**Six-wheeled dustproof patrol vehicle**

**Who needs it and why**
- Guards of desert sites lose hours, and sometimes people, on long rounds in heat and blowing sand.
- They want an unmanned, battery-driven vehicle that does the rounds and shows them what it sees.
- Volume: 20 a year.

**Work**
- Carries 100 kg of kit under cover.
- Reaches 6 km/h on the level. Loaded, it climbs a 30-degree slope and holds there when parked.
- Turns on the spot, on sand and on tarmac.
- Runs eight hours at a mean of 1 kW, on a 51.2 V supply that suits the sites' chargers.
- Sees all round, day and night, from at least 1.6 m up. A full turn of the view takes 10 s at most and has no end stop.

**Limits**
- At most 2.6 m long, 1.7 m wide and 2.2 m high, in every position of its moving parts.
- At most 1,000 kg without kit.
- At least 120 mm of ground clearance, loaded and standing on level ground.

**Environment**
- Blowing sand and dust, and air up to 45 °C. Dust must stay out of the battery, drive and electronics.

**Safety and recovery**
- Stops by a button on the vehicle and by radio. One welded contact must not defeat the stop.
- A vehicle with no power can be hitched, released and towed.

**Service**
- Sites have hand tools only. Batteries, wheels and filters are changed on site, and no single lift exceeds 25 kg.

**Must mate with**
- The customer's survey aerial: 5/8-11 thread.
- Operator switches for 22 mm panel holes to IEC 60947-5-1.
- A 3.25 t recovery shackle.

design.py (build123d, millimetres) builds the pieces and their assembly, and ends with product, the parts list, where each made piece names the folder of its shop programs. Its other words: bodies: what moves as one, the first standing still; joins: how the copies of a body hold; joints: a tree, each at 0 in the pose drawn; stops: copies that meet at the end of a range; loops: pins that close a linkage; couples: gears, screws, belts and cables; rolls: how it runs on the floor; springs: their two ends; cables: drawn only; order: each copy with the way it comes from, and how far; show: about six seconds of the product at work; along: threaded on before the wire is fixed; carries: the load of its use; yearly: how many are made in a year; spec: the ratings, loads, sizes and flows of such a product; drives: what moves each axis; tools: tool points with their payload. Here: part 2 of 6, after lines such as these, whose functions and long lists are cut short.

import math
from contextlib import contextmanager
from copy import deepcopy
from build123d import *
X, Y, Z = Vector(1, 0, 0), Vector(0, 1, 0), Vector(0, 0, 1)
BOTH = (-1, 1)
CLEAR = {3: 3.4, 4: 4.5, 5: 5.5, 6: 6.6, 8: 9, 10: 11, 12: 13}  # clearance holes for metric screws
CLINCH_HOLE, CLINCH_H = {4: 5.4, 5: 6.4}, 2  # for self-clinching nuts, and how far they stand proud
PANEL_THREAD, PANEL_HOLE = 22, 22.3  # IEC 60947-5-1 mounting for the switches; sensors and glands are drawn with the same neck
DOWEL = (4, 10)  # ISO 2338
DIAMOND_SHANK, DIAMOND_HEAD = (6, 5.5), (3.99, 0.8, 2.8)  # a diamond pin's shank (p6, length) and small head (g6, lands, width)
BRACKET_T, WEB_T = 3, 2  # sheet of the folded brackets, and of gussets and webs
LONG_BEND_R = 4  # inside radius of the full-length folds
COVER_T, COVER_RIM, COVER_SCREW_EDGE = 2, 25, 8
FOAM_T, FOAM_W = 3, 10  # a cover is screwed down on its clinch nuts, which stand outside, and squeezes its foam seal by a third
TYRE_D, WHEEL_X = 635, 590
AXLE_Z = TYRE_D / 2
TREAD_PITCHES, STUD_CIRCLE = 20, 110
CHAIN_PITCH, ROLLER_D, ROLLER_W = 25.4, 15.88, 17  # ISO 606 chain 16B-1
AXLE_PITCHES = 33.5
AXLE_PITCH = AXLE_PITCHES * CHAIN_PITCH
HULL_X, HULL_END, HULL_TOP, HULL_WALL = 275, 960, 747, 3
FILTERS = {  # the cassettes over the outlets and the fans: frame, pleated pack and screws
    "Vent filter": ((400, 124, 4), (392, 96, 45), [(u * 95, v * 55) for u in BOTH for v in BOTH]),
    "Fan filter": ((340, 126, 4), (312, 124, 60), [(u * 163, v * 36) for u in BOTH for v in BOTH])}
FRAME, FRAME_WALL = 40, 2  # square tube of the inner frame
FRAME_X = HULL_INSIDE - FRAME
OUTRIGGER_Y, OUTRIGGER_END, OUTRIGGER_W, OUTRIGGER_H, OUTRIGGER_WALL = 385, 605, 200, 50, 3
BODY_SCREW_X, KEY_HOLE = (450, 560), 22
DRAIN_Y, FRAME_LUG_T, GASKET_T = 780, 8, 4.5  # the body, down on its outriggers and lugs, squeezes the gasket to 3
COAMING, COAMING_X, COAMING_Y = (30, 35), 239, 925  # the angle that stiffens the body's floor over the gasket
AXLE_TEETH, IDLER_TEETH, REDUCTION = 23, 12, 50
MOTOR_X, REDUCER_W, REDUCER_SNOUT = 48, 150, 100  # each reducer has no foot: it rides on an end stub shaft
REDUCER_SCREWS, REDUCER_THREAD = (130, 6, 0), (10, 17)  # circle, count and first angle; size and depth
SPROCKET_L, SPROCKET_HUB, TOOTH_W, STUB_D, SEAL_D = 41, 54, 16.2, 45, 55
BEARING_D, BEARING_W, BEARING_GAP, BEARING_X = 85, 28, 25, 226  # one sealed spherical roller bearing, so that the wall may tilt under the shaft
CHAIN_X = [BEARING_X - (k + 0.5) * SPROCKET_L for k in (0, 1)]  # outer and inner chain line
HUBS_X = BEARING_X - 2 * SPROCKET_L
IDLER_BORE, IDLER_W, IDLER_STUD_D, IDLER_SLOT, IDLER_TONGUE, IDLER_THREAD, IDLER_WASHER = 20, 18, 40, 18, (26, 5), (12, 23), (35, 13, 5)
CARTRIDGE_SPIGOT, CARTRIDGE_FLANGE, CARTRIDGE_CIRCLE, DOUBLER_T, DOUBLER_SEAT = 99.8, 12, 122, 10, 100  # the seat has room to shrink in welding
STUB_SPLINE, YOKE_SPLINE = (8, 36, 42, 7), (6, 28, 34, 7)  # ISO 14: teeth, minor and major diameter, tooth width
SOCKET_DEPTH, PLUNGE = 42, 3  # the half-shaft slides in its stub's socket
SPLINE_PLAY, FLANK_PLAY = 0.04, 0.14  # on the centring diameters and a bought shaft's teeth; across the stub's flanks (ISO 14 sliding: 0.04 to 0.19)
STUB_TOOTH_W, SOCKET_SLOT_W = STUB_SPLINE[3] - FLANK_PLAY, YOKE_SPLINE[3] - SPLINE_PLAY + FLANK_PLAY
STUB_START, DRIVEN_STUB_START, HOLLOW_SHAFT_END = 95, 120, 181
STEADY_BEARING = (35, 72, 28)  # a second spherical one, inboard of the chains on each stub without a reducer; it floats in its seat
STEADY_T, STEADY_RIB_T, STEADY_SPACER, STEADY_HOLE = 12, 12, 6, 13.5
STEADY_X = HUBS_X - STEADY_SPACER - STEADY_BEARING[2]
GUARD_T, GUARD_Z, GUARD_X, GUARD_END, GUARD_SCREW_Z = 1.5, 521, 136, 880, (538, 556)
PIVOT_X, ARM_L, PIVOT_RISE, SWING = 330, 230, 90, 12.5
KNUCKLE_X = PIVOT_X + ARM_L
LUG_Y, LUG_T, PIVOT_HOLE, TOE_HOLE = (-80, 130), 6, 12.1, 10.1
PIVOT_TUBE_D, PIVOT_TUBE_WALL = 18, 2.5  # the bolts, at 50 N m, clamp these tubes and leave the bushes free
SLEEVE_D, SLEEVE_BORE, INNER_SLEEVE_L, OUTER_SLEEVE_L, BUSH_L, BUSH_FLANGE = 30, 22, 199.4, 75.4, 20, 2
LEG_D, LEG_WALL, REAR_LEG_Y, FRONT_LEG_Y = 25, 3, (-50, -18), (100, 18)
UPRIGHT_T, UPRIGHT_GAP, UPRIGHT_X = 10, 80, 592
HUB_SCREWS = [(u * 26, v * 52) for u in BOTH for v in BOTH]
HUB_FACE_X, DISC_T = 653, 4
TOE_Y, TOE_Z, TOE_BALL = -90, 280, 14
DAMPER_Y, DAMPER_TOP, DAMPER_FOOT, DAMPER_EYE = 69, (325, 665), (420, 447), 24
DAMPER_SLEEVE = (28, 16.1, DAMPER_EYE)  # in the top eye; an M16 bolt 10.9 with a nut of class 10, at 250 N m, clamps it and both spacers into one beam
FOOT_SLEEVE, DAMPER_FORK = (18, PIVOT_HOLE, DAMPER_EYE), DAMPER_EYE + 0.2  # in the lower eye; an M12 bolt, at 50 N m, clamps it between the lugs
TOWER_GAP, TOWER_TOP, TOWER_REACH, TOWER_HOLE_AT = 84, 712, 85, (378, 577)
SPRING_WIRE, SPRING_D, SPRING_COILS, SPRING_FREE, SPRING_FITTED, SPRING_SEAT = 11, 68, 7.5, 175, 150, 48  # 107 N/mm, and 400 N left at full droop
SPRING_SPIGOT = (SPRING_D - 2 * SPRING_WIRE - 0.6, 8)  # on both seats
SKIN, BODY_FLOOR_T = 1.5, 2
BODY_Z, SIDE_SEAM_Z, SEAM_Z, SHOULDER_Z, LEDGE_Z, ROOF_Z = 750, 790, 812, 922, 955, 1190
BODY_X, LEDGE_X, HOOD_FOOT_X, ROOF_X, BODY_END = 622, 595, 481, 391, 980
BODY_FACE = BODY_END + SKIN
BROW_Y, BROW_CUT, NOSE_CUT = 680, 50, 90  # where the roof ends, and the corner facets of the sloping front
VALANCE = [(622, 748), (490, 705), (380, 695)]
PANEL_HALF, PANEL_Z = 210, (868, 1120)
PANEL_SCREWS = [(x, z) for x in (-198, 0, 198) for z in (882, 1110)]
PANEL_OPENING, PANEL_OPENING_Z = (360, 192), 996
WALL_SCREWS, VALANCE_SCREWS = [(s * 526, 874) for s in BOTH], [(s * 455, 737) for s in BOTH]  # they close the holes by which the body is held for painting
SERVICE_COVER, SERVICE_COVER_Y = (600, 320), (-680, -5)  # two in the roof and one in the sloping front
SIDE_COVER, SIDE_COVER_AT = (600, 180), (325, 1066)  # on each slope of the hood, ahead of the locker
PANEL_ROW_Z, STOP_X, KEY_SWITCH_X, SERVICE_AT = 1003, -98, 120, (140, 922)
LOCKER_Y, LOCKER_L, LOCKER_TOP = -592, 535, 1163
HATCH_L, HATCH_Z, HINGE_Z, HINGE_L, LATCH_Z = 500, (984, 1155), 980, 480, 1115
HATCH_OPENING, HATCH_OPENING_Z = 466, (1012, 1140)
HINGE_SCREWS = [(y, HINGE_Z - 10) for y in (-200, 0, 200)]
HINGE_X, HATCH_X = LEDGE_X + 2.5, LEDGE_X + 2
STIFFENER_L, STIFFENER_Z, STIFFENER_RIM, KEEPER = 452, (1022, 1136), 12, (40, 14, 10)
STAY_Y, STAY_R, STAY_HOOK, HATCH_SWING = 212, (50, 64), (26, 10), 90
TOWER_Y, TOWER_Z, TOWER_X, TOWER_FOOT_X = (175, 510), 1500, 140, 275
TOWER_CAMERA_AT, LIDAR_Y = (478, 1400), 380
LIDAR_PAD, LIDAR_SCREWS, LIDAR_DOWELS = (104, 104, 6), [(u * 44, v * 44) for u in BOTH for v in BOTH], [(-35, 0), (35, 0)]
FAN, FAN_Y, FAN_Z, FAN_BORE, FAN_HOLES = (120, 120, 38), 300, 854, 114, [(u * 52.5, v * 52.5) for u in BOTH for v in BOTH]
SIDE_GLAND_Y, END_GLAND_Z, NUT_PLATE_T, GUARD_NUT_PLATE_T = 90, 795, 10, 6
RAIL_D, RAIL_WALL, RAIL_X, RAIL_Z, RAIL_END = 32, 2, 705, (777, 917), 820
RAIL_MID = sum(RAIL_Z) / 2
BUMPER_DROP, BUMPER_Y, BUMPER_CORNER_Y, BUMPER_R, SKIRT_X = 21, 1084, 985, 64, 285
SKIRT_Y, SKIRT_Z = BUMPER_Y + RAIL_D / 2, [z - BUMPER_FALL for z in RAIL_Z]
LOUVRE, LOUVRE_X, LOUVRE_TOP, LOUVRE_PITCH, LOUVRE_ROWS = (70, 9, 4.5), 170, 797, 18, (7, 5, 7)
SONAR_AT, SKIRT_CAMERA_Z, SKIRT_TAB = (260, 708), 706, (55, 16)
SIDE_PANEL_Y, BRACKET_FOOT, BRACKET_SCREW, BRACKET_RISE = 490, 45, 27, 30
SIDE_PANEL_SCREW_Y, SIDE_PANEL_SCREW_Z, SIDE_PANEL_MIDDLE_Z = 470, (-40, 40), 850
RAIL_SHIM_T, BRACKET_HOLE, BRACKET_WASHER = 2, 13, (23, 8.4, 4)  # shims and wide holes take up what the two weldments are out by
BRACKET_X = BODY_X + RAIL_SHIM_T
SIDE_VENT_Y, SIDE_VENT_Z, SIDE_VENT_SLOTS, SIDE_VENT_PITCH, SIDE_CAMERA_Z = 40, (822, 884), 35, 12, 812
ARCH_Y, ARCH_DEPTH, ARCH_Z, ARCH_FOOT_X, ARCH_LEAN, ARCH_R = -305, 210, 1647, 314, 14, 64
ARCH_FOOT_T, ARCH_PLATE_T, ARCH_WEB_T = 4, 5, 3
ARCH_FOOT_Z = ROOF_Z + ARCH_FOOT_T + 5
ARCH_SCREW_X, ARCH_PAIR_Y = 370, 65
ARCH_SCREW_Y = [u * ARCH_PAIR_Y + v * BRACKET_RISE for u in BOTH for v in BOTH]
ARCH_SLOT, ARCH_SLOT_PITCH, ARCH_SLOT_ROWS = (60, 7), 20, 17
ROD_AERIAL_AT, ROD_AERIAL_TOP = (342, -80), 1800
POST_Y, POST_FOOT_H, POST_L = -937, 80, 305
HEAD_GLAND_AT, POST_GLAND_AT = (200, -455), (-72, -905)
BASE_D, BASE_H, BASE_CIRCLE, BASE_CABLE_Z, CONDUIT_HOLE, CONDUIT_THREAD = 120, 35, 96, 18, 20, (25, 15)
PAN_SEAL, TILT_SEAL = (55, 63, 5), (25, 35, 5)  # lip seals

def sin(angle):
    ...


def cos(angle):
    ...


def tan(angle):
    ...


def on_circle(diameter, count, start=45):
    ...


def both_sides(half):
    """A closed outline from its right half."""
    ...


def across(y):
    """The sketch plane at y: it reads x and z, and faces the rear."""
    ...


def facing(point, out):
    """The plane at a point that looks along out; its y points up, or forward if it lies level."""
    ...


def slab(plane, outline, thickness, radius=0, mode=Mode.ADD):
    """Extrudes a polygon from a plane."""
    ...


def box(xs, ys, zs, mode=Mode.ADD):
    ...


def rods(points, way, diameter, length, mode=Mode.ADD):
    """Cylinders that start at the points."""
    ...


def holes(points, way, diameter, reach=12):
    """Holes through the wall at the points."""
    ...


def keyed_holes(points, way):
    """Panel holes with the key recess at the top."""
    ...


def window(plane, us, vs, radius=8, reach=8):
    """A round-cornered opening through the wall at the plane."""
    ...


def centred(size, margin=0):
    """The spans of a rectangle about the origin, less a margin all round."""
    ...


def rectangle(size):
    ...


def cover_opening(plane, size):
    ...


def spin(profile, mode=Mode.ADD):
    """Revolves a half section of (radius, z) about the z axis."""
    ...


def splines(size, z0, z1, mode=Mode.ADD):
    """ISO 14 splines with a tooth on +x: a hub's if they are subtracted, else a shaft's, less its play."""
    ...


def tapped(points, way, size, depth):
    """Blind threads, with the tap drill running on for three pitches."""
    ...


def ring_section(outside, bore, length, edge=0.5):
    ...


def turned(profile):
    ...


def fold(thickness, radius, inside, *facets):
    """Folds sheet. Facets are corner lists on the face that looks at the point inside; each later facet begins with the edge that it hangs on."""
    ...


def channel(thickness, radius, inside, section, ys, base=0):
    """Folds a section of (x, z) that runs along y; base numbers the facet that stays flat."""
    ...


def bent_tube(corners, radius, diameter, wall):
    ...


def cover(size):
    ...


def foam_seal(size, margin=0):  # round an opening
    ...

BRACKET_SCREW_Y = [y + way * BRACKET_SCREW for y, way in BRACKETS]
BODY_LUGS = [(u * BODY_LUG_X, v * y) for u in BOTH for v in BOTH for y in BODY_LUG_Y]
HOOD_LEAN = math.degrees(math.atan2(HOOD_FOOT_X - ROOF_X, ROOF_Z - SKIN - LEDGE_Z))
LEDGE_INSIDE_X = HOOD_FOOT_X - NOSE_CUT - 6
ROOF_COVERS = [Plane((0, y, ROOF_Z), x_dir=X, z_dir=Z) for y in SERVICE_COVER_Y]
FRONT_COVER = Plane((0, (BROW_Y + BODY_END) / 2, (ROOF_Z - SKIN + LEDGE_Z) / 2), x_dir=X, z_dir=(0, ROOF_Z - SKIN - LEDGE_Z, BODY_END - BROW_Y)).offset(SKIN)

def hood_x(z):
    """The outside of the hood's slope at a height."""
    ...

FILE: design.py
SIDE_COVERS = [facing(Vector(s * hood_x(SIDE_COVER_AT[1]), *SIDE_COVER_AT), Vector(s * cos(HOOD_LEAN), 0, sin(HOOD_LEAN))) for s in BOTH]


def make_body_floor():
    with BuildPart() as floor:
        x, rise = BODY_X - BODY_FLOOR_T, SIDE_SEAM_Z - BODY_Z
        channel(BODY_FLOOR_T, LONG_BEND_R, Z * 100, [(-x, rise), (-x, BODY_FLOOR_T), (x, BODY_FLOOR_T), (x, rise)], (-BODY_END, BODY_END), 1)
        window(Plane.XY, (-FRAME_X - 2, FRAME_X + 2), (FRAME - 2 - HULL_END, HULL_END - FRAME + 2), 10)
        holes([(u * x, v * OUTRIGGER_Y, 0) for x in BODY_SCREW_X for u in BOTH for v in BOTH], Z, CLEAR[10] + 6)  # the jig places the threads in these
        holes(BODY_LUGS, Z, CLEAR[8] + 6)
    return floor.part


def coaming(half):
    with BuildPart() as angle:
        leg, height = COAMING
        channel(WEB_T, LONG_BEND_R, (leg, 0, height), [(leg, WEB_T), (WEB_T, WEB_T), (WEB_T, height)], (-half, half))
    return angle.part


def make_side_coaming():
    return coaming(COAMING_Y + COAMING[0])


def make_end_coaming():
    return coaming(COAMING_X)


def nut_plate(spacing, size, thickness):
    with BuildPart() as plate:
        slab(Plane.XY, both_sides([(spacing / 2 + min(15, 2 * size), s * (size + 5)) for s in BOTH]), thickness, 4)
        holes([(s * spacing / 2, 0) for s in BOTH], Z, size)
    return plate.part


def make_nut_plate():
    return nut_plate(2 * BRACKET_RISE, 8, NUT_PLATE_T)


def make_guard_nut_plate():
    return nut_plate(GUARD_SCREW_Z[1] - GUARD_SCREW_Z[0], 5, GUARD_NUT_PLATE_T)


def make_floor_nut_plate():
    return nut_plate(BODY_SCREW_X[1] - BODY_SCREW_X[0], 10, NUT_PLATE_T)


def make_shoulder():
    with BuildPart() as shoulder:
        x, top = BODY_X - SKIN, LEDGE_Z - SKIN
        channel(SKIN, LONG_BEND_R, (0, 0, 0), [(LEDGE_INSIDE_X, top), (LEDGE_X, top), (x, SHOULDER_Z), (x, SIDE_SEAM_Z)], (-BODY_END, BODY_END))
        holes([(BODY_X, y, RAIL_MID + s * BRACKET_RISE) for y in BRACKET_SCREW_Y for s in BOTH], X, CLEAR[8], 4)
        holes([(BODY_X, SIDE_GLAND_Y, SIDE_CAMERA_Z)], X, PANEL_HOLE, 4)
        for pattern, diameter in (([(0, 0)], FAN_BORE), (FAN_HOLES, CLEAR[4]), (FILTERS["Fan filter"][2], CLINCH_HOLE[4])):
            holes([(BODY_X, s * FAN_Y + u, FAN_Z + v) for s in BOTH for u, v in pattern], X, diameter, 4)
    return shoulder.part


def make_hood():
    with BuildPart() as hood:
        z, brow = ROOF_Z - SKIN, BROW_Y - BROW_CUT
        roof = [(x, y, z) for x, y in both_sides([(ROOF_X, -BODY_END), (ROOF_X, brow), (ROOF_X - BROW_CUT, BROW_Y)])]
        slopes = [[(s * ROOF_X, -BODY_END, z), (s * ROOF_X, brow, z), (s * HOOD_FOOT_X, BODY_END - NOSE_CUT, LEDGE_Z), (s * HOOD_FOOT_X, -BODY_END, LEDGE_Z)]
                  for s in BOTH]
        fold(SKIN, LONG_BEND_R, (0, 0, 0), roof, *slopes)
        window(Plane.XY.offset(z), (-180, 180), (TOWER_Y[0] + 50, TOWER_Y[1] - 15), 20)  # under the tower
        holes([(s * ARCH_SCREW_X, ARCH_Y + y, z) for s in BOTH for y in ARCH_SCREW_Y], Z, CLEAR[8], 4)
        holes([(0, POST_Y, z), (*POST_GLAND_AT, z), *[(s * ROD_AERIAL_AT[0], ROD_AERIAL_AT[1], z) for s in BOTH]], Z, PANEL_HOLE)
        holes([(*HEAD_GLAND_AT, z)], Z, 32.5)
        for plane in ROOF_COVERS:
            cover_opening(plane, SERVICE_COVER)
        for plane in SIDE_COVERS:
            cover_opening(plane, SIDE_COVER)
    return hood.part


def make_side_cover():
    return cover(SIDE_COVER)


def make_side_cover_seal():
    return foam_seal(SIDE_COVER, COVER_RIM)


def make_service_cover():
    return cover(SERVICE_COVER)


def make_service_cover_seal():
    return foam_seal(SERVICE_COVER, COVER_RIM)


def make_hood_front():
    with BuildPart() as front:
        z, top, foot = ROOF_Z - SKIN, ROOF_X - BROW_CUT, HOOD_FOOT_X - NOSE_CUT
        tip = Vector(ROOF_X, BROW_Y - BROW_CUT, z)
        ends = [tip + (Vector(p) - tip).normalized() * 4 for p in ((HOOD_FOOT_X, BODY_END - NOSE_CUT, LEDGE_Z), (top, BROW_Y, z))]
        relief = lambda s: [(s * p.X, p.Y, p.Z) for p in ends]
        middle = [(-top, BROW_Y, z), (top, BROW_Y, z), (foot, BODY_END, LEDGE_Z), (-foot, BODY_END, LEDGE_Z)]
        corners = [[(s * top, BROW_Y, z), (s * foot, BODY_END, LEDGE_Z), (s * HOOD_FOOT_X, BODY_END - NOSE_CUT, LEDGE_Z), *relief(s)] for s in BOTH]
        feet = [[a, b, (b[0] + s * 15, b[1] + 2, b[2]), (a[0] + s * 17, *a[1:])] for s, (_, a, b, *_) in zip(BOTH, corners)]  # weld flanges
        fold(SKIN, 1.5, (0, 0, 0), middle, *corners, *feet)
        cover_opening(FRONT_COVER, SERVICE_COVER)
    return front.part


SHOULDER_OUTLINE = [(BODY_X, SEAM_Z), (BODY_X, SHOULDER_Z + 0.5), (LEDGE_X + 0.7, LEDGE_Z)]


def make_rear_wall():
    with BuildPart() as wall:
        slab(across(0), both_sides([*SHOULDER_OUTLINE, (hood_x(LEDGE_Z), LEDGE_Z), (hood_x(ROOF_Z), ROOF_Z)]), SKIN)
        window(Plane(Z * PANEL_OPENING_Z, x_dir=X, z_dir=-Y), *centred(PANEL_OPENING))
        holes([(x, 0, z) for x, z in PANEL_SCREWS + WALL_SCREWS], Y, CLINCH_HOLE[5])
    return wall.part


def make_front_wall():
    with BuildPart() as wall:
        slab(across(0), both_sides(SHOULDER_OUTLINE), SKIN)
    return wall.part


def make_valance():
    with BuildPart() as valance:
        slab(across(0), both_sides([(BODY_X, SEAM_Z), *VALANCE]), SKIN)
        holes([(0, 0, END_GLAND_Z)], Y, PANEL_HOLE)
        holes([(x, 0, z) for x, z in VALANCE_SCREWS], Y, CLINCH_HOLE[5])
    return valance.part


def make_bulkhead():  # carries the arch
    with BuildPart() as hoop:
        foot, top, leg = BODY_Z + BODY_FLOOR_T, ROOF_Z - SKIN, LEDGE_INSIDE_X - 1
        outside = [(leg, foot), (leg, LEDGE_Z), (HOOD_FOOT_X - 0.2, LEDGE_Z), (ROOF_X + 1.3, top - 4), (ROOF_X - 3, top)]
        inside = [(-260, top - 60), (-310, top - 130), (-310, foot + 80), (-COAMING_X - COAMING[0] - 1, foot)]
        right = [(-x, z) for x, z in inside] + outside
        slab(across(1), both_sides(right), WEB_T)
    return hoop.part


def make_switch_panel():
    with BuildPart() as panel:
        slab(across(0), both_sides([(PANEL_HALF, z) for z in PANEL_Z]), COVER_T, 4)
        holes([(x, 0, z) for x, z in PANEL_SCREWS], Y, CLEAR[5])
        keyed_holes([(x, 0, PANEL_ROW_Z) for x in (STOP_X, 0, KEY_SWITCH_X)], Y)
        holes([(SERVICE_AT[0], 0, SERVICE_AT[1])], Y, PANEL_HOLE)
    return panel.part


def make_panel_seal():
    return foam_seal(PANEL_OPENING)


def make_locker():
    with BuildPart() as locker:
        x, y, top = LEDGE_X - SKIN, LOCKER_L / 2 - SKIN, LOCKER_TOP - SKIN
        back, foot = hood_x(top) + 0.1, hood_x(LEDGE_Z) + 0.1
        wall = [(x, -y, LEDGE_Z), (x, y, LEDGE_Z), (x, y, top), (x, -y, top)]
        ends = [[(x, s * y, LEDGE_Z), (x, s * y, top), (back, s * y, top), (foot, s * y, LEDGE_Z)] for s in BOTH]
        fold(SKIN, 1.5, (0, 0, 0), wall, [(x, -y, top), (x, y, top), (back, y, top), (back, -y, top)], *ends)
        window(Plane.YZ.offset(x), (-HATCH_OPENING / 2, HATCH_OPENING / 2), HATCH_OPENING_Z)
        holes([(x, y, z) for y, z in HINGE_SCREWS], X, CLINCH_HOLE[4])
    return locker.part


def make_hatch():
    """The origin lies on the hinge's axis."""
    with BuildPart() as hatch:
        slab(Plane.YZ.offset(HATCH_X - HINGE_X), both_sides([(HATCH_L / 2, z - HINGE_Z) for z in HATCH_Z]), SKIN, 4)
        keyed_holes([(0, 0, LATCH_Z - HINGE_Z)], X)
    return hatch.part


STIFFENER_X = HATCH_X - HINGE_X - SKIN


def make_hatch_stiffener():  # a pan on the hatch's inside, whose rims keep it flat on its seal
    with BuildPart() as pan:
        base = [Vector(STIFFENER_X, y, z - HINGE_Z) for y, z in both_sides([(STIFFENER_L / 2 - SKIN, z + s * SKIN) for z, s in zip(STIFFENER_Z, (1, -1))])]
        rims = [[p + (q - p).normalized() * 4, q + (p - q).normalized() * 4] for p, q in zip(base, base[1:] + base[:1])]
        depth = X * (SKIN - STIFFENER_RIM)
        fold(SKIN, 1.5, (-50, 0, LATCH_Z - HINGE_Z), base, *[[p, q, q + depth, p + depth] for p, q in rims])
        keyed_holes([(0, 0, LATCH_Z - HINGE_Z)], X)
        for s in BOTH:
            window(Plane.YZ, (s * 35, s * (STAY_Y - 15)), [z - HINGE_Z + v * 20 for z, v in zip(STIFFENER_Z, (1, -1))])
    return pan.part


def make_hatch_stay():  # an arc about the hinge; its hook lands behind the locker's sill when the hatch lies level
    with BuildPart() as stay:
        (inner, outer), (tip, depth), face = STAY_R, STAY_HOOK, LEDGE_X - SKIN - HINGE_X
        with BuildSketch(across(BRACKET_T / 2)):
            Circle(outer)
            Circle(inner, mode=Mode.SUBTRACT)
            with Locations((-tip, face)):
                Rectangle(inner + 2 - tip, depth, align=Align.MAX)
            with Locations((STIFFENER_X, face - depth)):
                Rectangle(outer, 2 * outer, align=(Align.MAX, Align.MIN), mode=Mode.INTERSECT)
        extrude(amount=BRACKET_T)
    return stay.part


def make_latch_keeper():
    with BuildPart() as keeper:
        slab(Plane.XY, rectangle(KEEPER), KEEPER[2], 2)
    return keeper.part


def make_hatch_seal():
    with BuildPart() as seal:
        y, (low, high) = HATCH_OPENING / 2, HATCH_OPENING_Z
        slab(Plane.YZ, both_sides([(y + 12, low - 12), (y + 12, high + 12)]), FOAM_T, 10)
        window(Plane.YZ, (-y - 2, y + 2), (low - 2, high + 2))
    return seal.part


TOWER_H = TOWER_Z - SKIN - ROOF_Z
TOWER_OUT = Vector(TOWER_H, 0, TOWER_FOOT_X - TOWER_X).normalized()
TOWER_CAMERA_X = TOWER_FOOT_X - (TOWER_FOOT_X - TOWER_X) * (TOWER_CAMERA_AT[1] - ROOF_Z) / TOWER_H


def make_tower():
    with BuildPart() as tower:
        channel(SKIN, 1.5, (0, 0, 0), [(-TOWER_FOOT_X, 0), (-TOWER_X, TOWER_H), (TOWER_X, TOWER_H), (TOWER_FOOT_X, 0)], TOWER_Y, 1)
        holes([(0, LIDAR_Y, TOWER_H)], Z, PANEL_HOLE)
        for s in BOTH:
            keyed_holes([(s * TOWER_CAMERA_X, TOWER_CAMERA_AT[0], TOWER_CAMERA_AT[1] - ROOF_Z)], Vector(s * TOWER_OUT.X, 0, TOWER_OUT.Z))
    return tower.part


def make_lidar_pad():
    with BuildPart() as pad:
        slab(Plane.XY, rectangle(LIDAR_PAD), LIDAR_PAD[2], 6)
        holes([(0, 0)], Z, PANEL_HOLE)
        holes(LIDAR_SCREWS, Z, 5)
        holes(LIDAR_DOWELS[:1], Z, DOWEL[0])
        holes(LIDAR_DOWELS[1:], Z, DIAMOND_SHANK[0])
    return pad.part


def make_tower_end():
    with BuildPart() as end:
        slab(across(0), both_sides([(TOWER_FOOT_X + SKIN, 0), (TOWER_X + 1, TOWER_H + SKIN)]), SKIN)
    return end.part


def make_side_rail():
    with BuildPart() as rail:
        with BuildSketch(Plane.YZ):
            Circle(RAIL_D / 2)
            Circle(RAIL_D / 2 - RAIL_WALL, mode=Mode.SUBTRACT)
        extrude(amount=RAIL_END + RAIL_D, both=True)
        for s in BOTH:  # mitres that meet the dropping bumpers
            split(bisect_by=Plane((s * RAIL_END, 0, 0), z_dir=(s * cos(BUMPER_DROP), 0, -sin(BUMPER_DROP))), keep=Keep.BOTTOM)
    return rail.part


BUMPER_PATH = both_sides([(SKIRT_X, (BUMPER_Y - RAIL_END) / cos(BUMPER_DROP)), (RAIL_X, (BUMPER_CORNER_Y - RAIL_END) / cos(BUMPER_DROP)), (RAIL_X, 0)])
BUMPER_PATH = [(x, y, 0) for x, y in BUMPER_PATH[3:] + BUMPER_PATH[:3]]


def make_bumper():
    return bent_tube(BUMPER_PATH, BUMPER_R, RAIL_D, RAIL_WALL)


def make_rail_bracket():
    """The foot lies on its shim at x = 0; the web stands out to the rails, and a tab between them takes the side panel."""
    with BuildPart() as bracket:
        reach, h, tab = RAIL_X - BRACKET_X, RAIL_MID - RAIL_Z[0], 50
        face = reach + RAIL_D / 2
        web = [(x, 0, z) for z, x in both_sides([(h, 3), (h, reach), (tab, reach), (tab, face)])]
        fold(BRACKET_T, 3, (50, 50, 0), web, [(3, 0, -h), (3, 0, h), (3, BRACKET_FOOT, h), (3, BRACKET_FOOT, -h)],
             [(face, 0, -tab), (face, 0, tab), (face, -30, tab), (face, -30, -tab)])
        holes([(reach, 0, s * h) for s in BOTH], Y, RAIL_D + 0.2)
        holes([(0, BRACKET_SCREW, s * BRACKET_RISE) for s in BOTH], X, BRACKET_HOLE)
        holes([(face, SIDE_PANEL_SCREW_Y - SIDE_PANEL_Y, z) for z in SIDE_PANEL_SCREW_Z], X, CLINCH_HOLE[5])
    return bracket.part


def make_rail_shim():  # as thick as the gap is found to be
    with BuildPart() as shim:
        slab(Plane.XY, rectangle((2 * (BRACKET_FOOT - BRACKET_SCREW), 100)), RAIL_SHIM_T, 3)
        holes([(0, s * BRACKET_RISE) for s in BOTH], Z, CLEAR[8])
    return shim.part


def make_panel_tab():  # hangs from the upper rail, behind the side panel's middle screw
    with BuildPart() as tab:
        top = RAIL_Z[1] - math.sqrt((RAIL_D / 2) ** 2 - (RAIL_D / 2 - BRACKET_T) ** 2) - SIDE_PANEL_MIDDLE_Z
        box((-15, 15), (-12, top), (-BRACKET_T, 0))
        holes([(0, 0)], Z, CLINCH_HOLE[5])
    return tab.part


def make_side_panel():
    with BuildPart() as panel:
        x, top = RAIL_D / 2, RAIL_Z[1] + RAIL_D / 2
        channel(SKIN, LONG_BEND_R, (-50, 0, RAIL_MID), [(x, RAIL_Z[0]), (x, top), (BODY_X + 2 - RAIL_X, top)], (-SIDE_PANEL_Y, SIDE_PANEL_Y))
        with BuildSketch(Plane.YZ.offset(x)):
            with Locations(*[(s * (SIDE_VENT_Y + k * SIDE_VENT_PITCH), sum(SIDE_VENT_Z) / 2) for s in BOTH for k in range(SIDE_VENT_SLOTS)]):
                Rectangle(6, SIDE_VENT_Z[1] - SIDE_VENT_Z[0])
        extrude(amount=SKIN, mode=Mode.SUBTRACT)
        keyed_holes([(x, 0, SIDE_CAMERA_Z)], X)
        holes([(x, 0, SIDE_PANEL_MIDDLE_Z)], X, CLEAR[5])
        holes([(x, s * SIDE_PANEL_SCREW_Y, RAIL_MID + z) for s in BOTH for z in SIDE_PANEL_SCREW_Z], X, CLEAR[5])
    return panel.part


LOUVRES = [((k - 1) * LOUVRE_X, LOUVRE_TOP - SKIRT_Z[0] - row * LOUVRE_PITCH) for k, rows in enumerate(LOUVRE_ROWS) for row in range(rows)]
SKIRT_HOLES = [(x, z - SKIRT_Z[0]) for x, z in ((-SONAR_AT[0], SONAR_AT[1]), (0, SKIRT_CAMERA_Z), SONAR_AT)]
SKIRT_H = SKIRT_Z[1] - SKIRT_Z[0]


def make_skirt():
    """Lies in the xy plane, its outside up and its lower edge on y = 0; the louvres open downward."""
    length, width, height = LOUVRE

    def hood_form(drop):
        mouth = [(-length / 2, 0), (height - length / 2, height), (length / 2 - height, height), (length / 2, 0)]
        corners = [Vector(x, -width / 2, z + SKIN - drop) for x, z in mouth] + [Vector(s * length / 2, width / 2, SKIN - drop) for s in (1, -1)]
        faces = ((0, 1, 2, 3), (1, 5, 4, 2), (0, 5, 1), (3, 2, 4), (0, 3, 4, 5))
        return Solid(Shell([Face(Wire.make_polygon([corners[k] for k in face])) for face in faces]))

    over, under = hood_form(0), hood_form(SKIN)
    with BuildPart() as skirt:
        box((-SKIRT_X, SKIRT_X), (0, SKIRT_H), (0, SKIN))
        with Locations(*LOUVRES):
            add(over)
            add(under, mode=Mode.SUBTRACT)
        holes(SKIRT_HOLES[::2], Z, PANEL_HOLE)
        keyed_holes([Vector(SKIRT_HOLES[1])], Z)
    return skirt.part


def make_skirt_tab():  # under the middle of the lower bumper
    with BuildPart() as tab:
        slab(across(BRACKET_T / 2), rectangle(SKIRT_TAB), BRACKET_T, 3)
    return tab.part


def make_skirt_cheek():
    with BuildPart() as cheek:
        back = BODY_FACE + 2 - BUMPER_Y
        slab(Plane.YZ.offset(-1), [(back, 20), (-20, 0), (RAIL_D / 2 - 4, 0), (RAIL_D / 2 - 4, SKIRT_H), (back, SKIRT_H)], WEB_T)
        holes([(0, 0, 0), (0, 0, SKIRT_H)], X, RAIL_D + 0.4)
    return cheek.part


ARCH_H = ARCH_Z - ARCH_FOOT_Z
ARCH_TOP_X = ARCH_FOOT_X - ARCH_H * tan(ARCH_LEAN)
ARCH_PATH = [(-ARCH_FOOT_X, 0, 0), (-ARCH_TOP_X, 0, ARCH_H), (ARCH_TOP_X, 0, ARCH_H), (ARCH_FOOT_X, 0, 0)]


def make_arch_tube():
    return bent_tube(ARCH_PATH, ARCH_R, RAIL_D, RAIL_WALL)


def make_arch_web():
    with BuildPart() as web:
        half, t = ARCH_DEPTH / 2 - RAIL_D / 2, ARCH_WEB_T
        top, foot = (ARCH_TOP_X - t / 2 * tan(45 - ARCH_LEAN / 2), ARCH_H - t / 2), (ARCH_FOOT_X - t / 2 / cos(ARCH_LEAN), 0)
        channel(t, ARCH_R - t / 2, (0, 0, 0), [(-foot[0], 0), (-top[0], top[1]), top, foot], (-half, half), 1)
        for s in BOTH:
            leg = Plane((s * ARCH_FOOT_X, 0, 0), x_dir=(0, s, 0), z_dir=(s * cos(ARCH_LEAN), 0, sin(ARCH_LEAN)))
            with BuildSketch(leg):
                with Locations(*[(u * 34, 55 + (k + (u > 0) / 2) * ARCH_SLOT_PITCH) for u in BOTH for k in range(ARCH_SLOT_ROWS)]):
                    SlotOverall(*ARCH_SLOT)
            extrude(amount=t, both=True, mode=Mode.SUBTRACT)
        holes([(x, y, ARCH_H) for x, y in on_circle(BASE_CIRCLE, 4)], Z, 16)  # let the camera base's screws in
    return web.part


def make_arch_plate():
    with BuildPart() as plate:
        slab(Plane.XY, both_sides([(65, -ARCH_DEPTH / 2), (65, ARCH_DEPTH / 2)]), ARCH_PLATE_T, 5)
        holes(on_circle(BASE_CIRCLE, 4), Z, CLEAR[8])
    return plate.part

def make_arch_foot():
    """Lies against the outside of both tubes; the origin is on the roof."""
    with BuildPart() as foot:
        t = ARCH_FOOT_T
        heel = ARCH_FOOT_X + (RAIL_D / 2 + t) / cos(ARCH_LEAN) + (ARCH_FOOT_Z - ROOF_Z - t) * tan(ARCH_LEAN)
        channel(t, 4, (500, 0, 100), [(ARCH_SCREW_X + 16, t), (heel, t), (heel - 40 * tan(ARCH_LEAN), t + 40)], (-ARCH_DEPTH / 2 - 10, ARCH_DEPTH / 2 + 10))
        holes([(ARCH_SCREW_X, y, 0) for y in ARCH_SCREW_Y], Z, CLEAR[8])
    return foot.part


POST_THREAD, POST_THREAD_PITCH = 15.875, 2.309  # 5/8-11 UNC, the surveyor's thread
POST_FOOT = [(0, -14), (10, -14), (11, -13), (11, -3), (9.8, -3), (9.8, 0), (39, 0), (40, 1), (40, 9), (37, 12), (14, 12), (12, 14), (12, POST_FOOT_H - 1),
             (11, POST_FOOT_H), (0, POST_FOOT_H)]
POST_SOCKET, POST_PILOT = 22, (13.5, 29)


def make_post_foot():
    with BuildPart() as foot:
        spin(POST_FOOT)
        rods([(0, 0, POST_FOOT_H)], -Z, POST_THREAD, POST_SOCKET, Mode.SUBTRACT)
        rods([(0, 0, POST_FOOT_H)], -Z, *POST_PILOT, Mode.SUBTRACT)
    return foot.part


# ---------------------------------------------------------------- Drive and suspension; round pieces lie along z, which points outboard

OUTER_BEARING_X = BEARING_X + BEARING_GAP
CLIP_X, SEAL_X = OUTER_BEARING_X + BEARING_W, 284  # DIN 472 circlip 85 x 3; seal 55 x 85 x 8
CARTRIDGE_ENDS = (OUTER_BEARING_X - 4 - HULL_X, 18)
CARTRIDGE_OUTSIDE = [(47.5, CARTRIDGE_ENDS[0]), (48.5, CARTRIDGE_ENDS[0] + 1), (48.5, -24), (CARTRIDGE_SPIGOT / 2, -19), (CARTRIDGE_SPIGOT / 2, 0),
                     (69, 0), (70, 1), (70, CARTRIDGE_FLANGE - 1), (69, CARTRIDGE_FLANGE), (49, CARTRIDGE_FLANGE), (49, CARTRIDGE_ENDS[1] - 1),
                     (48, CARTRIDGE_ENDS[1])]
CARTRIDGE_INSIDE = [(BEARING_D / 2 + 0.5, CARTRIDGE_ENDS[1]), (BEARING_D / 2, CARTRIDGE_ENDS[1] - 1), (BEARING_D / 2, OUTER_BEARING_X - HULL_X),
                    (38.5, OUTER_BEARING_X - HULL_X), (38.5, CARTRIDGE_ENDS[0])]
CLIP_GROOVE = (88.5, CLIP_X - HULL_X, CLIP_X - HULL_X + 3.15)


def make_cartridge():  # z = 0 is the hull's outside
    with BuildPart() as cartridge:
        spin(CARTRIDGE_OUTSIDE + CARTRIDGE_INSIDE)
        rods([(0, 0, CLIP_GROOVE[1])], Z, CLIP_GROOVE[0], CLIP_GROOVE[2] - CLIP_GROOVE[1], Mode.SUBTRACT)
        holes(on_circle(CARTRIDGE_CIRCLE, 4), Z, CLEAR[10], 13)
    return cartridge.part


YOKE_BACK, YOKE_D, EAR_GAP, CROSS_PIN = 34, 64, 46, 17
STUB_END = PIVOT_X - YOKE_BACK - PLUNGE
STUB_THREAD, STEADY_SEAT_X = (30, 1.5), STEADY_X - 2  # for a KM6 lock nut
SOCKET_UNDERCUT = (36, STUB_END - SOCKET_DEPTH - 8, STUB_END - SOCKET_DEPTH)  # diameter, from and to: the slotting tool runs out in it and sheds its chips
SOCKET_PILOT = (YOKE_SPLINE[1], STUB_END - SOCKET_UNDERCUT[1] + 2)
SPLINE_ROOT, RUN_OUT = 33, (32.8, 4)  # across the flats between the milled teeth, and the grooves into which the cutter runs out
SPLINE_FROM, SPLINE_TO = HUBS_X + RUN_OUT[1], BEARING_X + 1 - RUN_OUT[1]
SPROCKET_CLIP, IDLER_CLIP = (39.5, 1.75, 4.5, 6.5, 2.5), (19, 1.2, 2.6, 4, 2)  # DIN 471 for 42 and 20: groove, thickness, width, lugs and plier holes


def stub_profile(driven):
    """From the inboard end: thread and steady bearing (h6) unless a reducer sits there, splines, bearing (k6) and seal. z counts from the vehicle's middle."""
    thread, steady, tips, seat, seal = STUB_THREAD[0] / 2, STEADY_BEARING[0] / 2 - 0.005, (STUB_SPLINE[2] - SPLINE_PLAY) / 2, STUB_D / 2 + 0.005, SEAL_D / 2
    first = DRIVEN_STUB_START if driven else SPLINE_FROM
    inboard = [(0, first)] if driven else [(0, STUB_START), (thread - 1.2, STUB_START), (thread, STUB_START + 1.2), (thread, STEADY_SEAT_X),
                                           (steady - 1, STEADY_SEAT_X), (steady, STEADY_SEAT_X + 1), (steady, first)]
    return [*inboard, (tips - 1, first), (tips, first + 1), (tips, BEARING_X + 1), (seat - 1, BEARING_X + 1), (seat, BEARING_X + 2), (seat, CLIP_X),
            (seal - 1, CLIP_X), (seal, CLIP_X + 2), (seal, STUB_END - 1), (seal - 1, STUB_END), (0, STUB_END)]


def stub_grooves(driven):
    """By name: diameter, from and to."""
    hub = BEARING_X - SPROCKET_L
    inboard = {"circlip groove": (SPROCKET_CLIP[0], hub - SPROCKET_CLIP[1] - 0.1, hub)} if driven else {
        "thread relief": (27.6, STEADY_SEAT_X - 3.5, STEADY_SEAT_X), "inner run-out": (RUN_OUT[0], HUBS_X, SPLINE_FROM)}
    return {**inboard, "outer run-out": (RUN_OUT[0], SPLINE_TO, SPLINE_TO + RUN_OUT[1])}


def stub_shaft(driven):  # from bar that is supplied quenched and tempered
    teeth, _, major, _ = STUB_SPLINE
    first = DRIVEN_STUB_START if driven else SPLINE_FROM
    with BuildPart() as shaft:
        spin(stub_profile(driven))
        for diameter, start, end in stub_grooves(driven).values():
            spin([(diameter / 2, start), (major / 2 + 1, start), (major / 2 + 1, end), (diameter / 2, end)], Mode.SUBTRACT)
        with BuildSketch(Plane.XY.offset(first)):  # the gaps between the teeth
            Circle(major / 2 + 1)
            RegularPolygon(SPLINE_ROOT / 2, teeth, major_radius=False, rotation=180 / teeth, mode=Mode.SUBTRACT)
            with PolarLocations(major / 2, teeth):
                Rectangle(major / 2, STUB_TOOTH_W, mode=Mode.SUBTRACT)
        extrude(amount=SPLINE_TO - first, mode=Mode.SUBTRACT)
        with BuildSketch(Plane.XY.offset(STUB_END)):  # the socket's slots
            with PolarLocations(YOKE_SPLINE[2] / 4, YOKE_SPLINE[0]):
                Rectangle(YOKE_SPLINE[2] / 2, SOCKET_SLOT_W)
        extrude(amount=-SOCKET_DEPTH, mode=Mode.SUBTRACT)
        diameter, start, end = SOCKET_UNDERCUT
        rods([(0, 0, start)], Z, diameter, end - start, Mode.SUBTRACT)
        r, depth = SOCKET_PILOT[0] / 2, SOCKET_PILOT[1]
        spin([(0, STUB_END - depth), (r, STUB_END - depth), (r, STUB_END - 1), (r + 1, STUB_END), (0, STUB_END)], Mode.SUBTRACT)
    return shaft.part


def make_stub_shaft():
    return stub_shaft(False)


def make_driven_stub_shaft():
    return stub_shaft(True)


def make_spline_seal():  # keeps the grease in the socket
    return plain_ring(SEAL_D - 2, YOKE_SPLINE[2] + 2, GASKET_T)


def idler_stud_profile(line):
    """From the idler's end; z = 0 lies on the idler plate, and the tongue beyond it runs in the slot."""
    face, journal, r, (tongue, height) = CHAIN_X[line] + IDLER_W / 2 - FRAME_X, IDLER_BORE / 2 - 0.01, IDLER_STUD_D / 2, IDLER_TONGUE
    end = face - IDLER_W - 4
    return [(0, end), (journal - 0.5, end), (journal, end + 0.5), (journal, face), (13, face), (13, face + 2), (r - 1, face + 2), (r, face + 3), (r, 0),
            (tongue / 2, 0), (tongue / 2, height - 0.5), (tongue / 2 - 0.5, height), (0, height)]


def idler_stud_groove(line):
    back = CHAIN_X[line] - IDLER_W / 2 - FRAME_X
    return back - IDLER_CLIP[1] - 0.1, back


def idler_stud(line):  # its tongue keeps it from turning, so one key through the chain cover sets the chain
    with BuildPart() as stud:
        spin(idler_stud_profile(line))
        start, end = idler_stud_groove(line)
        spin([(IDLER_CLIP[0] / 2, start), (IDLER_BORE, start), (IDLER_BORE, end), (IDLER_CLIP[0] / 2, end)], Mode.SUBTRACT)
        for s in BOTH:
            box((-IDLER_STUD_D, IDLER_STUD_D), (s * (IDLER_SLOT / 2 - 0.15), s * IDLER_STUD_D), (0, IDLER_TONGUE[1]), Mode.SUBTRACT)
        tapped([(0, 0, IDLER_TONGUE[1])], -Z, *IDLER_THREAD)
    return stud.part


def make_short_idler_stud():
    return idler_stud(0)


def make_long_idler_stud():
    return idler_stud(1)


SPACERS = {  # outside, bore, length
    "inner": (53, STUB_D + 0.2, BEARING_GAP), "sprocket": (52, STUB_SPLINE[2] + 0.2, SPROCKET_L),
    "steady": (44, STEADY_BEARING[0] + 0.2, STEADY_SPACER), "damper": (30, 16.5, (TOWER_GAP - DAMPER_EYE) / 2),
    "toe": (18, 10.5, -TOE_Y - TOE_BALL / 2 - UPRIGHT_GAP / 2 - UPRIGHT_T), "tilt": (TILT_SEAL[0], 17.1, 6)}


def spacer(kind):
    return turned(ring_section(*SPACERS[kind]))


def make_inner_bearing_spacer():
    return spacer("inner")


def make_sprocket_spacer():
    return spacer("sprocket")


def make_steady_spacer():
    return spacer("steady")


def make_damper_spacer():
    return spacer("damper")


def make_toe_spacer():
    return spacer("toe")


SLEEVE_WALL, SLEEVE_SEAT = 4.5, BUSH_L + 2


def sleeve(length):
    with BuildPart() as tube:
        Cylinder(SLEEVE_D / 2, length)
        Cylinder(SLEEVE_D / 2 - SLEEVE_WALL, length, mode=Mode.SUBTRACT)
        for s in BOTH:
            rods([(0, 0, s * length / 2)], Z * -s, SLEEVE_BORE, SLEEVE_SEAT, Mode.SUBTRACT)
    return tube.part


def make_inner_sleeve():
    return sleeve(INNER_SLEEVE_L)


def make_outer_sleeve():
    return sleeve(OUTER_SLEEVE_L)


INNER_TUBE_L = LUG_Y[1] - LUG_Y[0] - LUG_T


def pivot_tube(length):
    with BuildPart() as tube:
        Cylinder(PIVOT_TUBE_D / 2, length)
        Cylinder(PIVOT_TUBE_D / 2 - PIVOT_TUBE_WALL, length, mode=Mode.SUBTRACT)
        chamfer(tube.edges().filter_by(GeomType.CIRCLE).group_by(SortBy.RADIUS)[-1], 0.5)
    return tube.part


def make_inner_pivot_tube():
    return pivot_tube(INNER_TUBE_L)


def make_outer_pivot_tube():
    return pivot_tube(UPRIGHT_GAP)


BUSH_BORE = PIVOT_TUBE_D + 0.2  # the press fit closes it by 0.08
BUSH_PROFILE = [(BUSH_BORE / 2, -BUSH_L), (SLEEVE_BORE / 2 - 0.5, -BUSH_L), (SLEEVE_BORE / 2 + 0.04, 1.5 - BUSH_L), (SLEEVE_BORE / 2 + 0.04, 0), (14, 0),
                (14, BUSH_FLANGE), (BUSH_BORE / 2, BUSH_FLANGE)]


def make_pivot_bush():
    return turned(BUSH_PROFILE)


def leg_size(ys):
    """A wishbone leg's length between the two pivots, and its angle to the axle."""
    return math.hypot(ARM_L, ys[1] - ys[0]), math.degrees(math.atan2(abs(ys[1] - ys[0]), ARM_L))


LEG_SHORT = 4  # the sawn tube ends so far short of each pivot's axis


def wishbone_leg(ys):
    length, angle = leg_size(ys)
    with BuildPart() as leg:
        rods([(LEG_SHORT, 0, 0)], X, LEG_D, length - 2 * LEG_SHORT)
        rods([(0, 0, 0)], X, LEG_D - 2 * LEG_WALL, length, Mode.SUBTRACT)
        holes([(0, 0, 0), (length, 0, 0)], Vector(-sin(angle), 0, cos(angle)), SLEEVE_D + 0.2, 40)  # notches for the sleeves
    return leg.part


def make_short_wishbone_leg():
    return wishbone_leg(REAR_LEG_Y)


def make_long_wishbone_leg():
    return wishbone_leg(FRONT_LEG_Y)


SADDLE_T, SADDLE_Z = 5, AXLE_Z + PIVOT_RISE + LEG_D / 2


def make_wishbone_rib():  # under the leg that carries the damper
    with BuildPart() as rib:
        depths = [(20, 0), (215, 0), (215, 5.5), (120, 25), (75, 25), (20, 7.5)]
        slab(across(SADDLE_T / 2), [(x, -LEG_D / 2 - depth) for x, depth in depths], SADDLE_T)
    return rib.part


def make_damper_saddle():
    with BuildPart() as saddle:
        slab(Plane.XZ.offset(-SADDLE_T / 2), [(-32, -41), (30, -33), (30, 92), (-32, 92)], SADDLE_T, 4)
    return saddle.part


def make_damper_lug():
    with BuildPart() as lug:
        foot = SADDLE_Z + SADDLE_T - DAMPER_FOOT[1]
        slab(across(SADDLE_T / 2), both_sides([(24, foot), (17, 6), (7, 17)]), SADDLE_T)
        holes([(0, 0, 0)], Y, PIVOT_HOLE)
    return lug.part


def make_upright_cheek():
    with BuildPart() as cheek:
        web, r = UPRIGHT_X - KNUCKLE_X, PIVOT_RISE
        half = [(72, web), (r + 18, 10), (r + 18, -10), (r + 8, -19), (r - 12, -19), (60, -16), (22, -16), (10, 2)]
        slab(across(UPRIGHT_T / 2), [(x, z) for z, x in both_sides(half)], UPRIGHT_T)
        holes([(0, 0, s * r) for s in BOTH], Y, PIVOT_HOLE)
        holes([(0, 0, TOE_Z - AXLE_Z)], Y, 10)
    return cheek.part


def make_upright_web():
    with BuildPart() as web:
        w = UPRIGHT_GAP / 2 + UPRIGHT_T + 6
        slab(Plane.XY, both_sides([(72, -w), (72, w)]), UPRIGHT_T, 6)
        holes([(0, 0, 0)], Z, YOKE_D + 4)
        holes([(z, y) for y, z in HUB_SCREWS], Z, CLEAR[10])
    return web.part


DAMPER_THREAD, COLLAR_D, COLLAR_H, LOCK_RING, SPANNER_HOLE = (40, 1.5), SPRING_D + 2, 10, (60, 9), (5, 6)


def threaded_ring(diameter, height):
    """On the damper's body, with holes for a hook spanner."""
    spin(ring_section(diameter, DAMPER_THREAD[0], height))
    for x, y in on_circle(diameter, 4):
        rods([(x, y, height / 2)], Vector(-x, -y), *SPANNER_HOLE, Mode.SUBTRACT)


def make_spring_collar():
    with BuildPart() as collar:
        threaded_ring(COLLAR_D, COLLAR_H)
        spin(ring_section(SPRING_SPIGOT[0], DAMPER_THREAD[0], COLLAR_H + SPRING_SPIGOT[1]))
    return collar.part


def make_lock_ring():  # jammed against the collar
    with BuildPart() as ring:
        threaded_ring(*LOCK_RING)
    return ring.part


def make_spring():
    with BuildPart() as spring:
        rods([(0, 0, 0)], Z, SPRING_D, SPRING_FITTED)
        rods([(0, 0, 0)], Z, SPRING_D - 2 * SPRING_WIRE, SPRING_FITTED, Mode.SUBTRACT)
    return spring.part


def damper_length(swing):
    """From eye to eye, with the wishbones swung up by an angle."""
    x, z = DAMPER_FOOT[0] - PIVOT_X, DAMPER_FOOT[1] - AXLE_Z - PIVOT_RISE
    return math.dist(DAMPER_TOP, (PIVOT_X + x * cos(swing) - z * sin(swing), AXLE_Z + PIVOT_RISE + x * sin(swing) + z * cos(swing)))


DAMPER_L = damper_length(0)
BUMP, DROOP, DAMPER_TUBE = DAMPER_L - damper_length(SWING), damper_length(-SWING) - DAMPER_L, 150


def damper_eye(z, diameter, bore, width):
    rods([(0, -width / 2, z)], Y, diameter, width)
    holes([(0, 0, z)], Y, bore, 20)


def make_damper_tube():  # the origin is the lower eye
    with BuildPart() as tube:
        spin([(0, 10), (10, 10), (10, 22), (20, 28), (20, DAMPER_TUBE), (6.05, DAMPER_TUBE), (6.05, DAMPER_TUBE - 12), (17, DAMPER_TUBE - 12), (17, 34),
              (0, 34)])
        damper_eye(0, 28, FOOT_SLEEVE[0] + 0.1, DAMPER_EYE - 1)
    return tube.part


def make_damper_rod():  # with piston, bump rubber and spring seat
    with BuildPart() as rod:
        piston, seat, rubber = DAMPER_TUBE - 12 - DROOP, SPRING_SEAT + SPRING_FITTED, DAMPER_TUBE + BUMP
        spigot, height = SPRING_SPIGOT[0] / 2, SPRING_SPIGOT[1]
        spin([(0, piston - 14), (16.95, piston - 14), (16.95, piston), (6, piston), (6, rubber), (15, rubber), (20, seat - height - 2), (spigot, seat - height),
              (spigot, seat), (COLLAR_D / 2, seat), (COLLAR_D / 2, seat + 5), (10, seat + 12), (10, DAMPER_L - 8), (0, DAMPER_L - 8)])
        damper_eye(DAMPER_L, 42, DAMPER_SLEEVE[0] + 0.1, DAMPER_EYE - 1)
    return rod.part


def make_toe_link():  # along x from the inner ball
    with BuildPart() as link:
        rods([(0, 0, 0)], X, 14, ARM_L)
        rods([(10, 0, 0), (ARM_L - 45, 0, 0)], X, 17, 35)
        rods([(x, -5, 0) for x in (0, ARM_L)], Y, 28, 10)
        for x in (0, ARM_L):
            for s in BOTH:
                box((x - 24, x + 24), (s * 5, s * 10), (-15, 15), Mode.SUBTRACT)
        with Locations((0, 0, 0), (ARM_L, 0, 0)):
            Sphere(9.55, mode=Mode.SUBTRACT)
    return link.part


def make_toe_ball():
    with BuildPart() as ball:
        Sphere(9.5)
        Cylinder(10, TOE_BALL, mode=Mode.INTERSECT)
        holes([(0, 0, 0)], Z, 10.05)
    return ball.part


def fork(z, back, way):
    """One half of a universal joint about the point z: two ears that lie along way, on a disc at z + back."""
    side, turn = Z.cross(way), math.copysign(1, back)
    with BuildPart() as half:
        for s in BOTH:
            ear = Plane(Z * z + way * (s * EAR_GAP / 2), x_dir=side, z_dir=way * s)
            reach = ear.y_dir.Z * turn
            slab(ear, both_sides([(16, reach * 26), (14, reach * -6), (7, reach * -14)]), 10)
        rods([(0, 0, z + back)], Z * -turn, 2 * YOKE_D, 10)
        with Locations(Location((0, 0, z), (0, 0, 45))):
            Cylinder(YOKE_D / 2, 3 * YOKE_BACK, mode=Mode.INTERSECT)
        holes([(0, 0, z)], way, CROSS_PIN + 0.1, YOKE_D)
    return half.part


def make_inner_yoke():
    with BuildPart() as yoke:
        add(fork(0, -YOKE_BACK, X))
        splines(YOKE_SPLINE, -YOKE_BACK - SOCKET_DEPTH, -YOKE_BACK)
    return yoke.part


HUB_BACK_X, HUB_NUT_X, HUB_WEB = UPRIGHT_X + UPRIGHT_T + 2, HUB_FACE_X + 2, 8
AXLE_THREAD = (HUB_NUT_X - HUB_WEB - 2 - KNUCKLE_X, HUB_NUT_X + 23 - KNUCKLE_X)


def make_outer_yoke():
    with BuildPart() as yoke:
        add(fork(0, YOKE_BACK, X))
        rods([(0, 0, YOKE_BACK)], Z, 46, HUB_BACK_X - KNUCKLE_X - YOKE_BACK)
        splines(YOKE_SPLINE, HUB_BACK_X - KNUCKLE_X, AXLE_THREAD[0])
        rods([(0, 0, AXLE_THREAD[0])], Z, 16, AXLE_THREAD[1] - AXLE_THREAD[0])
    return yoke.part


def make_joint_cross():
    with BuildPart() as cross:
        Box(28, 28, 24)
        for way in (X, -X, Y, -Y):
            rods([way * 14], way, 22, EAR_GAP / 2 - 14.1)
            rods([way * 14], way, CROSS_PIN, 16.5)
    return cross.part


def make_half_shaft():  # with both boots
    with BuildPart() as shaft:
        rods([(0, 0, YOKE_BACK)], Z, 30, ARM_L - 2 * YOKE_BACK)
        add(fork(0, YOKE_BACK, Y))
        add(fork(ARM_L, -YOKE_BACK, Y))
        boot = [(14, 74), (17, 74), (18, 66), (27, 61), (23, 55), (33, 49), (30, 44), (38.5, 36), (38.5, -14), (36.5, -14), (36.5, 35), (14, 44)]
        spin(boot)
        spin([(r, ARM_L - z) for r, z in boot])
    return shaft.part


def make_hub_housing():  # z = 0 is the upright's face
    with BuildPart() as housing:
        slab(Plane.XY, both_sides([(66, -44), (66, 44)]), 12, 14)
        rods([(0, 0, 0)], Z, 84, 38)
        spin([(0, 0), (24.05, 0), (24.05, 9.95), (30.05, 9.95), (30.05, 30.05), (24.05, 30.05), (24.05, 38), (0, 38)], Mode.SUBTRACT)
        holes([(z, y) for y, z in HUB_SCREWS], Z, 10, 13)
    return housing.part


def make_hub():  # with its four studs
    with BuildPart() as hub:
        face = HUB_FACE_X - UPRIGHT_X - UPRIGHT_T
        spin([(0, 2), (24, 2), (24, 10), (30, 10), (30, 30), (24, 30), (24, face - 10), (68, face - 10), (68, face), (30.5, face), (30.5, face + 11),
              (29.5, face + 12), (24, face + 12), (24, face + 2), (0, face + 2)])
        splines(YOKE_SPLINE, 0, face + 2 - HUB_WEB, Mode.SUBTRACT)
        holes([(0, 0, face)], Z, 16.5)
        rods([(x, y, face) for x, y in on_circle(STUD_CIRCLE, 4)], Z, 10, 22)
    return hub.part


def make_rim():  # 12 x 8, z = 0 in the middle of the tyre
    with BuildPart() as rim:
        lip = [(152, 75), (152, 101.5), (164, 101.5), (167.5, 104), (167.5, 111), (164.5, 111), (164, 104.5), (149, 104.5), (149, 77)]
        spin([(137, 52), *lip, (134, 54), (134, -42), *[(r, -z) for r, z in reversed(lip)], (137, -40)])
        face = HUB_FACE_X - WHEEL_X
        spin([(31, face), (76, face), (92, face + 16), (106, face + 16), (131, 44), (135, 44), (135, 48), (108, face + 20), (90, face + 20),
              (74, face + DISC_T), (31, face + DISC_T)])
        for x, y in on_circle(2, 4, 0):  # ribs pressed between the studs
            rib = Plane((0, 0, face), x_dir=(x, y, 0), z_dir=(y, -x, 0))
            slab(rib.offset(-8), [(40, 3), (75, 3), (86, 14), (52, 10)], 16)
        holes([(x, y, face) for x, y in on_circle(STUD_CIRCLE, 4)], Z, 11, 6)
        holes([(x, y, face) for x, y in on_circle(238, 4, 0)], Z, 14, 20)
        rods([(141 * cos(30), 141 * sin(30), 62)], Vector(-0.4 * cos(30), -0.4 * sin(30), 1).normalized(), 9, 32)  # valve
    return rim.part


TREAD_LUGS = [[(-18, -12), (12, -12), (22, 12), (26, 21), (48, 28), (70, 58), (12, 60), (-14, 22)],
              [(20, 70), (78, 68), (96, 100), (98, 130), (42, 130), (38, 102)]]


def make_tyre():
    """25 x 10-12 with a chevron tread: a middle lug and a shoulder lug on each side, the sides half a pitch apart."""
    r = TYRE_D / 2
    half = [(r, 16), (r - 7, 66), (r - 21, 114), (r - 40, 126), (r - 66, 126), (r - 66, 113), (r - 38, 98), (r - 22, 40)]
    lugs = []
    for s in BOTH:
        for outline in TREAD_LUGS:
            with BuildPart() as lug:
                slab(Plane.YZ.offset(r - 100), [(t, s * w) for t, w in outline], 110)
                spin([*half, *[(u, -v) for u, v in reversed(half)]], Mode.INTERSECT)
            lugs += [deepcopy(lug.part.solid()).rotate(Axis.Z, (k + (s > 0) / 2) * 360 / TREAD_PITCHES) for k in range(TREAD_PITCHES)]
    with BuildPart() as tyre:
        with BuildSketch(Plane.XZ):
            with BuildLine():
                for s in BOTH:
                    ThreePointArc((168, s * 101.5), (215, s * 119), (r - 74, s * 120))
                    Polyline((r - 74, s * 120), (r - 34, s * 106), (r - 18, s * 42), (r - 18, 0))
                    Polyline((168, s * 101.5), (152, s * 101.5), (152, s * 88), (205, s * 110), (r - 74, s * 110), (r - 43, s * 94), (r - 27, s * 40),
                             (r - 27, 0))
            make_face()
        revolve(axis=Axis.Z)
        add(lugs)
    return tyre.part


def pitch_radius(teeth):
    return CHAIN_PITCH / 2 / sin(180 / teeth)


def sprocket_teeth(teeth):
    """ISO 606 teeth about z = 0, with a gap on +x."""
    p, seat = pitch_radius(teeth), ROLLER_D / 2 + 0.15
    gap = [Vector(p + 6, -11.4), Vector(p - seat * cos(68), -seat * sin(68)), Vector(p - seat, 0), Vector(p - seat * cos(68), seat * sin(68)),
           Vector(p + 6, 11.4)]
    gaps = [[v.rotate(Axis.Z, 360 * k / teeth) for v in gap] for k in range(teeth)]
    with BuildSketch() as wheel:
        with BuildLine():
            for (a, b, c, d, e), after in zip(gaps, gaps[1:] + gaps[:1]):
                Line(a, b)
                ThreePointArc(b, c, d)
                Polyline(d, e, after[0])
        make_face()
    extrude(wheel.sketch, amount=TOOTH_W / 2, both=True)


def make_axle_sprocket():
    with BuildPart() as wheel:
        sprocket_teeth(AXLE_TEETH)
        Cylinder(SPROCKET_HUB / 2, SPROCKET_L)
        splines(STUB_SPLINE, -SPROCKET_L, SPROCKET_L, Mode.SUBTRACT)
    return wheel.part


def make_idler():
    with BuildPart() as idler:
        sprocket_teeth(IDLER_TEETH)
        holes([(0, 0, 0)], Z, 40.1)
    return idler.part


def make_idler_bearing():
    half = [(IDLER_BORE / 2, IDLER_W / 2), (14, IDLER_W / 2), (22, TOOTH_W / 2 + 0.7), (22, TOOTH_W / 2 + 0.1), (20, TOOTH_W / 2 + 0.1)]
    return turned([*half, *[(r, -z) for r, z in reversed(half)]])


def chain_pins():
    """The pins of a chain from an end axle's sprocket at the origin round the middle one on +x; the first lies on +y."""
    r, half, pins = pitch_radius(AXLE_TEETH), round(AXLE_PITCHES + AXLE_TEETH / 2), []
    for link in range(half):
        wrap = max(link - AXLE_PITCHES, 0)
        pins.append(X * ((link - wrap) * CHAIN_PITCH) + (Y * r).rotate(Axis.Z, -wrap * 360 / AXLE_TEETH))
    return pins + [X * AXLE_PITCH - pin for pin in pins]


def make_axle_chain():  # the link plates of each side as one waisted band
    pins, edges = chain_pins(), {s: [] for s in BOTH}
    for before, pin, after in zip(pins[-1:] + pins, pins, pins[1:] + pins[:1]):
        for s in BOTH:
            edges[s] += [pin + Z.cross(after - before).normalized() * (s * 10.5), (pin + after) / 2 + Z.cross(after - pin).normalized() * (s * 7.5)]
    band = Face(Wire.make_polygon(edges[1]), [Wire.make_polygon(edges[-1])])
    with BuildPart() as chain:
        for s in BOTH:
            extrude(band.moved(Pos(0, 0, s * ROLLER_W / 2)), amount=7.5, dir=Z * s)
        rods([pin - Z * (ROLLER_W / 2) for pin in pins], Z, ROLLER_D, ROLLER_W)
    return chain.part


# The geared brake motor: its hollow shaft points along +x from the origin, and the motor lies toward -y
MOTOR_FROM, MOTOR_TO, BRAKE_TO, COWL_TO, ENCODER_TO = -85, -275, -330, -356, -384
TERMINAL_BOX_Y, BRAKE_LEVER_Y, BRAKE_LEVER_Z = -155, MOTOR_TO - 19, 128
HOLLOW_SHAFT_D, REDUCER_SLIDE = 60, HOLLOW_SHAFT_END - DRIVEN_STUB_START + 3


def make_reducer_case():
    with BuildPart() as case:
        slab(Plane.YZ.offset(-REDUCER_W / 2), both_sides([(-MOTOR_FROM, -85), (-MOTOR_FROM, 85)]), REDUCER_W, 18)
        rods([(0, 0, 0)], X, REDUCER_SNOUT, HOLLOW_SHAFT_END - MOTOR_X - 3)
        rods([(-50, 0, 0)], X, 150, 100, Mode.SUBTRACT)
        rods([(-65, 0, 0)], X, HOLLOW_SHAFT_D + 0.1, 200, Mode.SUBTRACT)
        rods([(0, 0, 0)], -Y, 44, 90, Mode.SUBTRACT)
        tapped([(REDUCER_W / 2, y, z) for y, z in on_circle(*REDUCER_SCREWS)], -X, *REDUCER_THREAD)
    return case.part
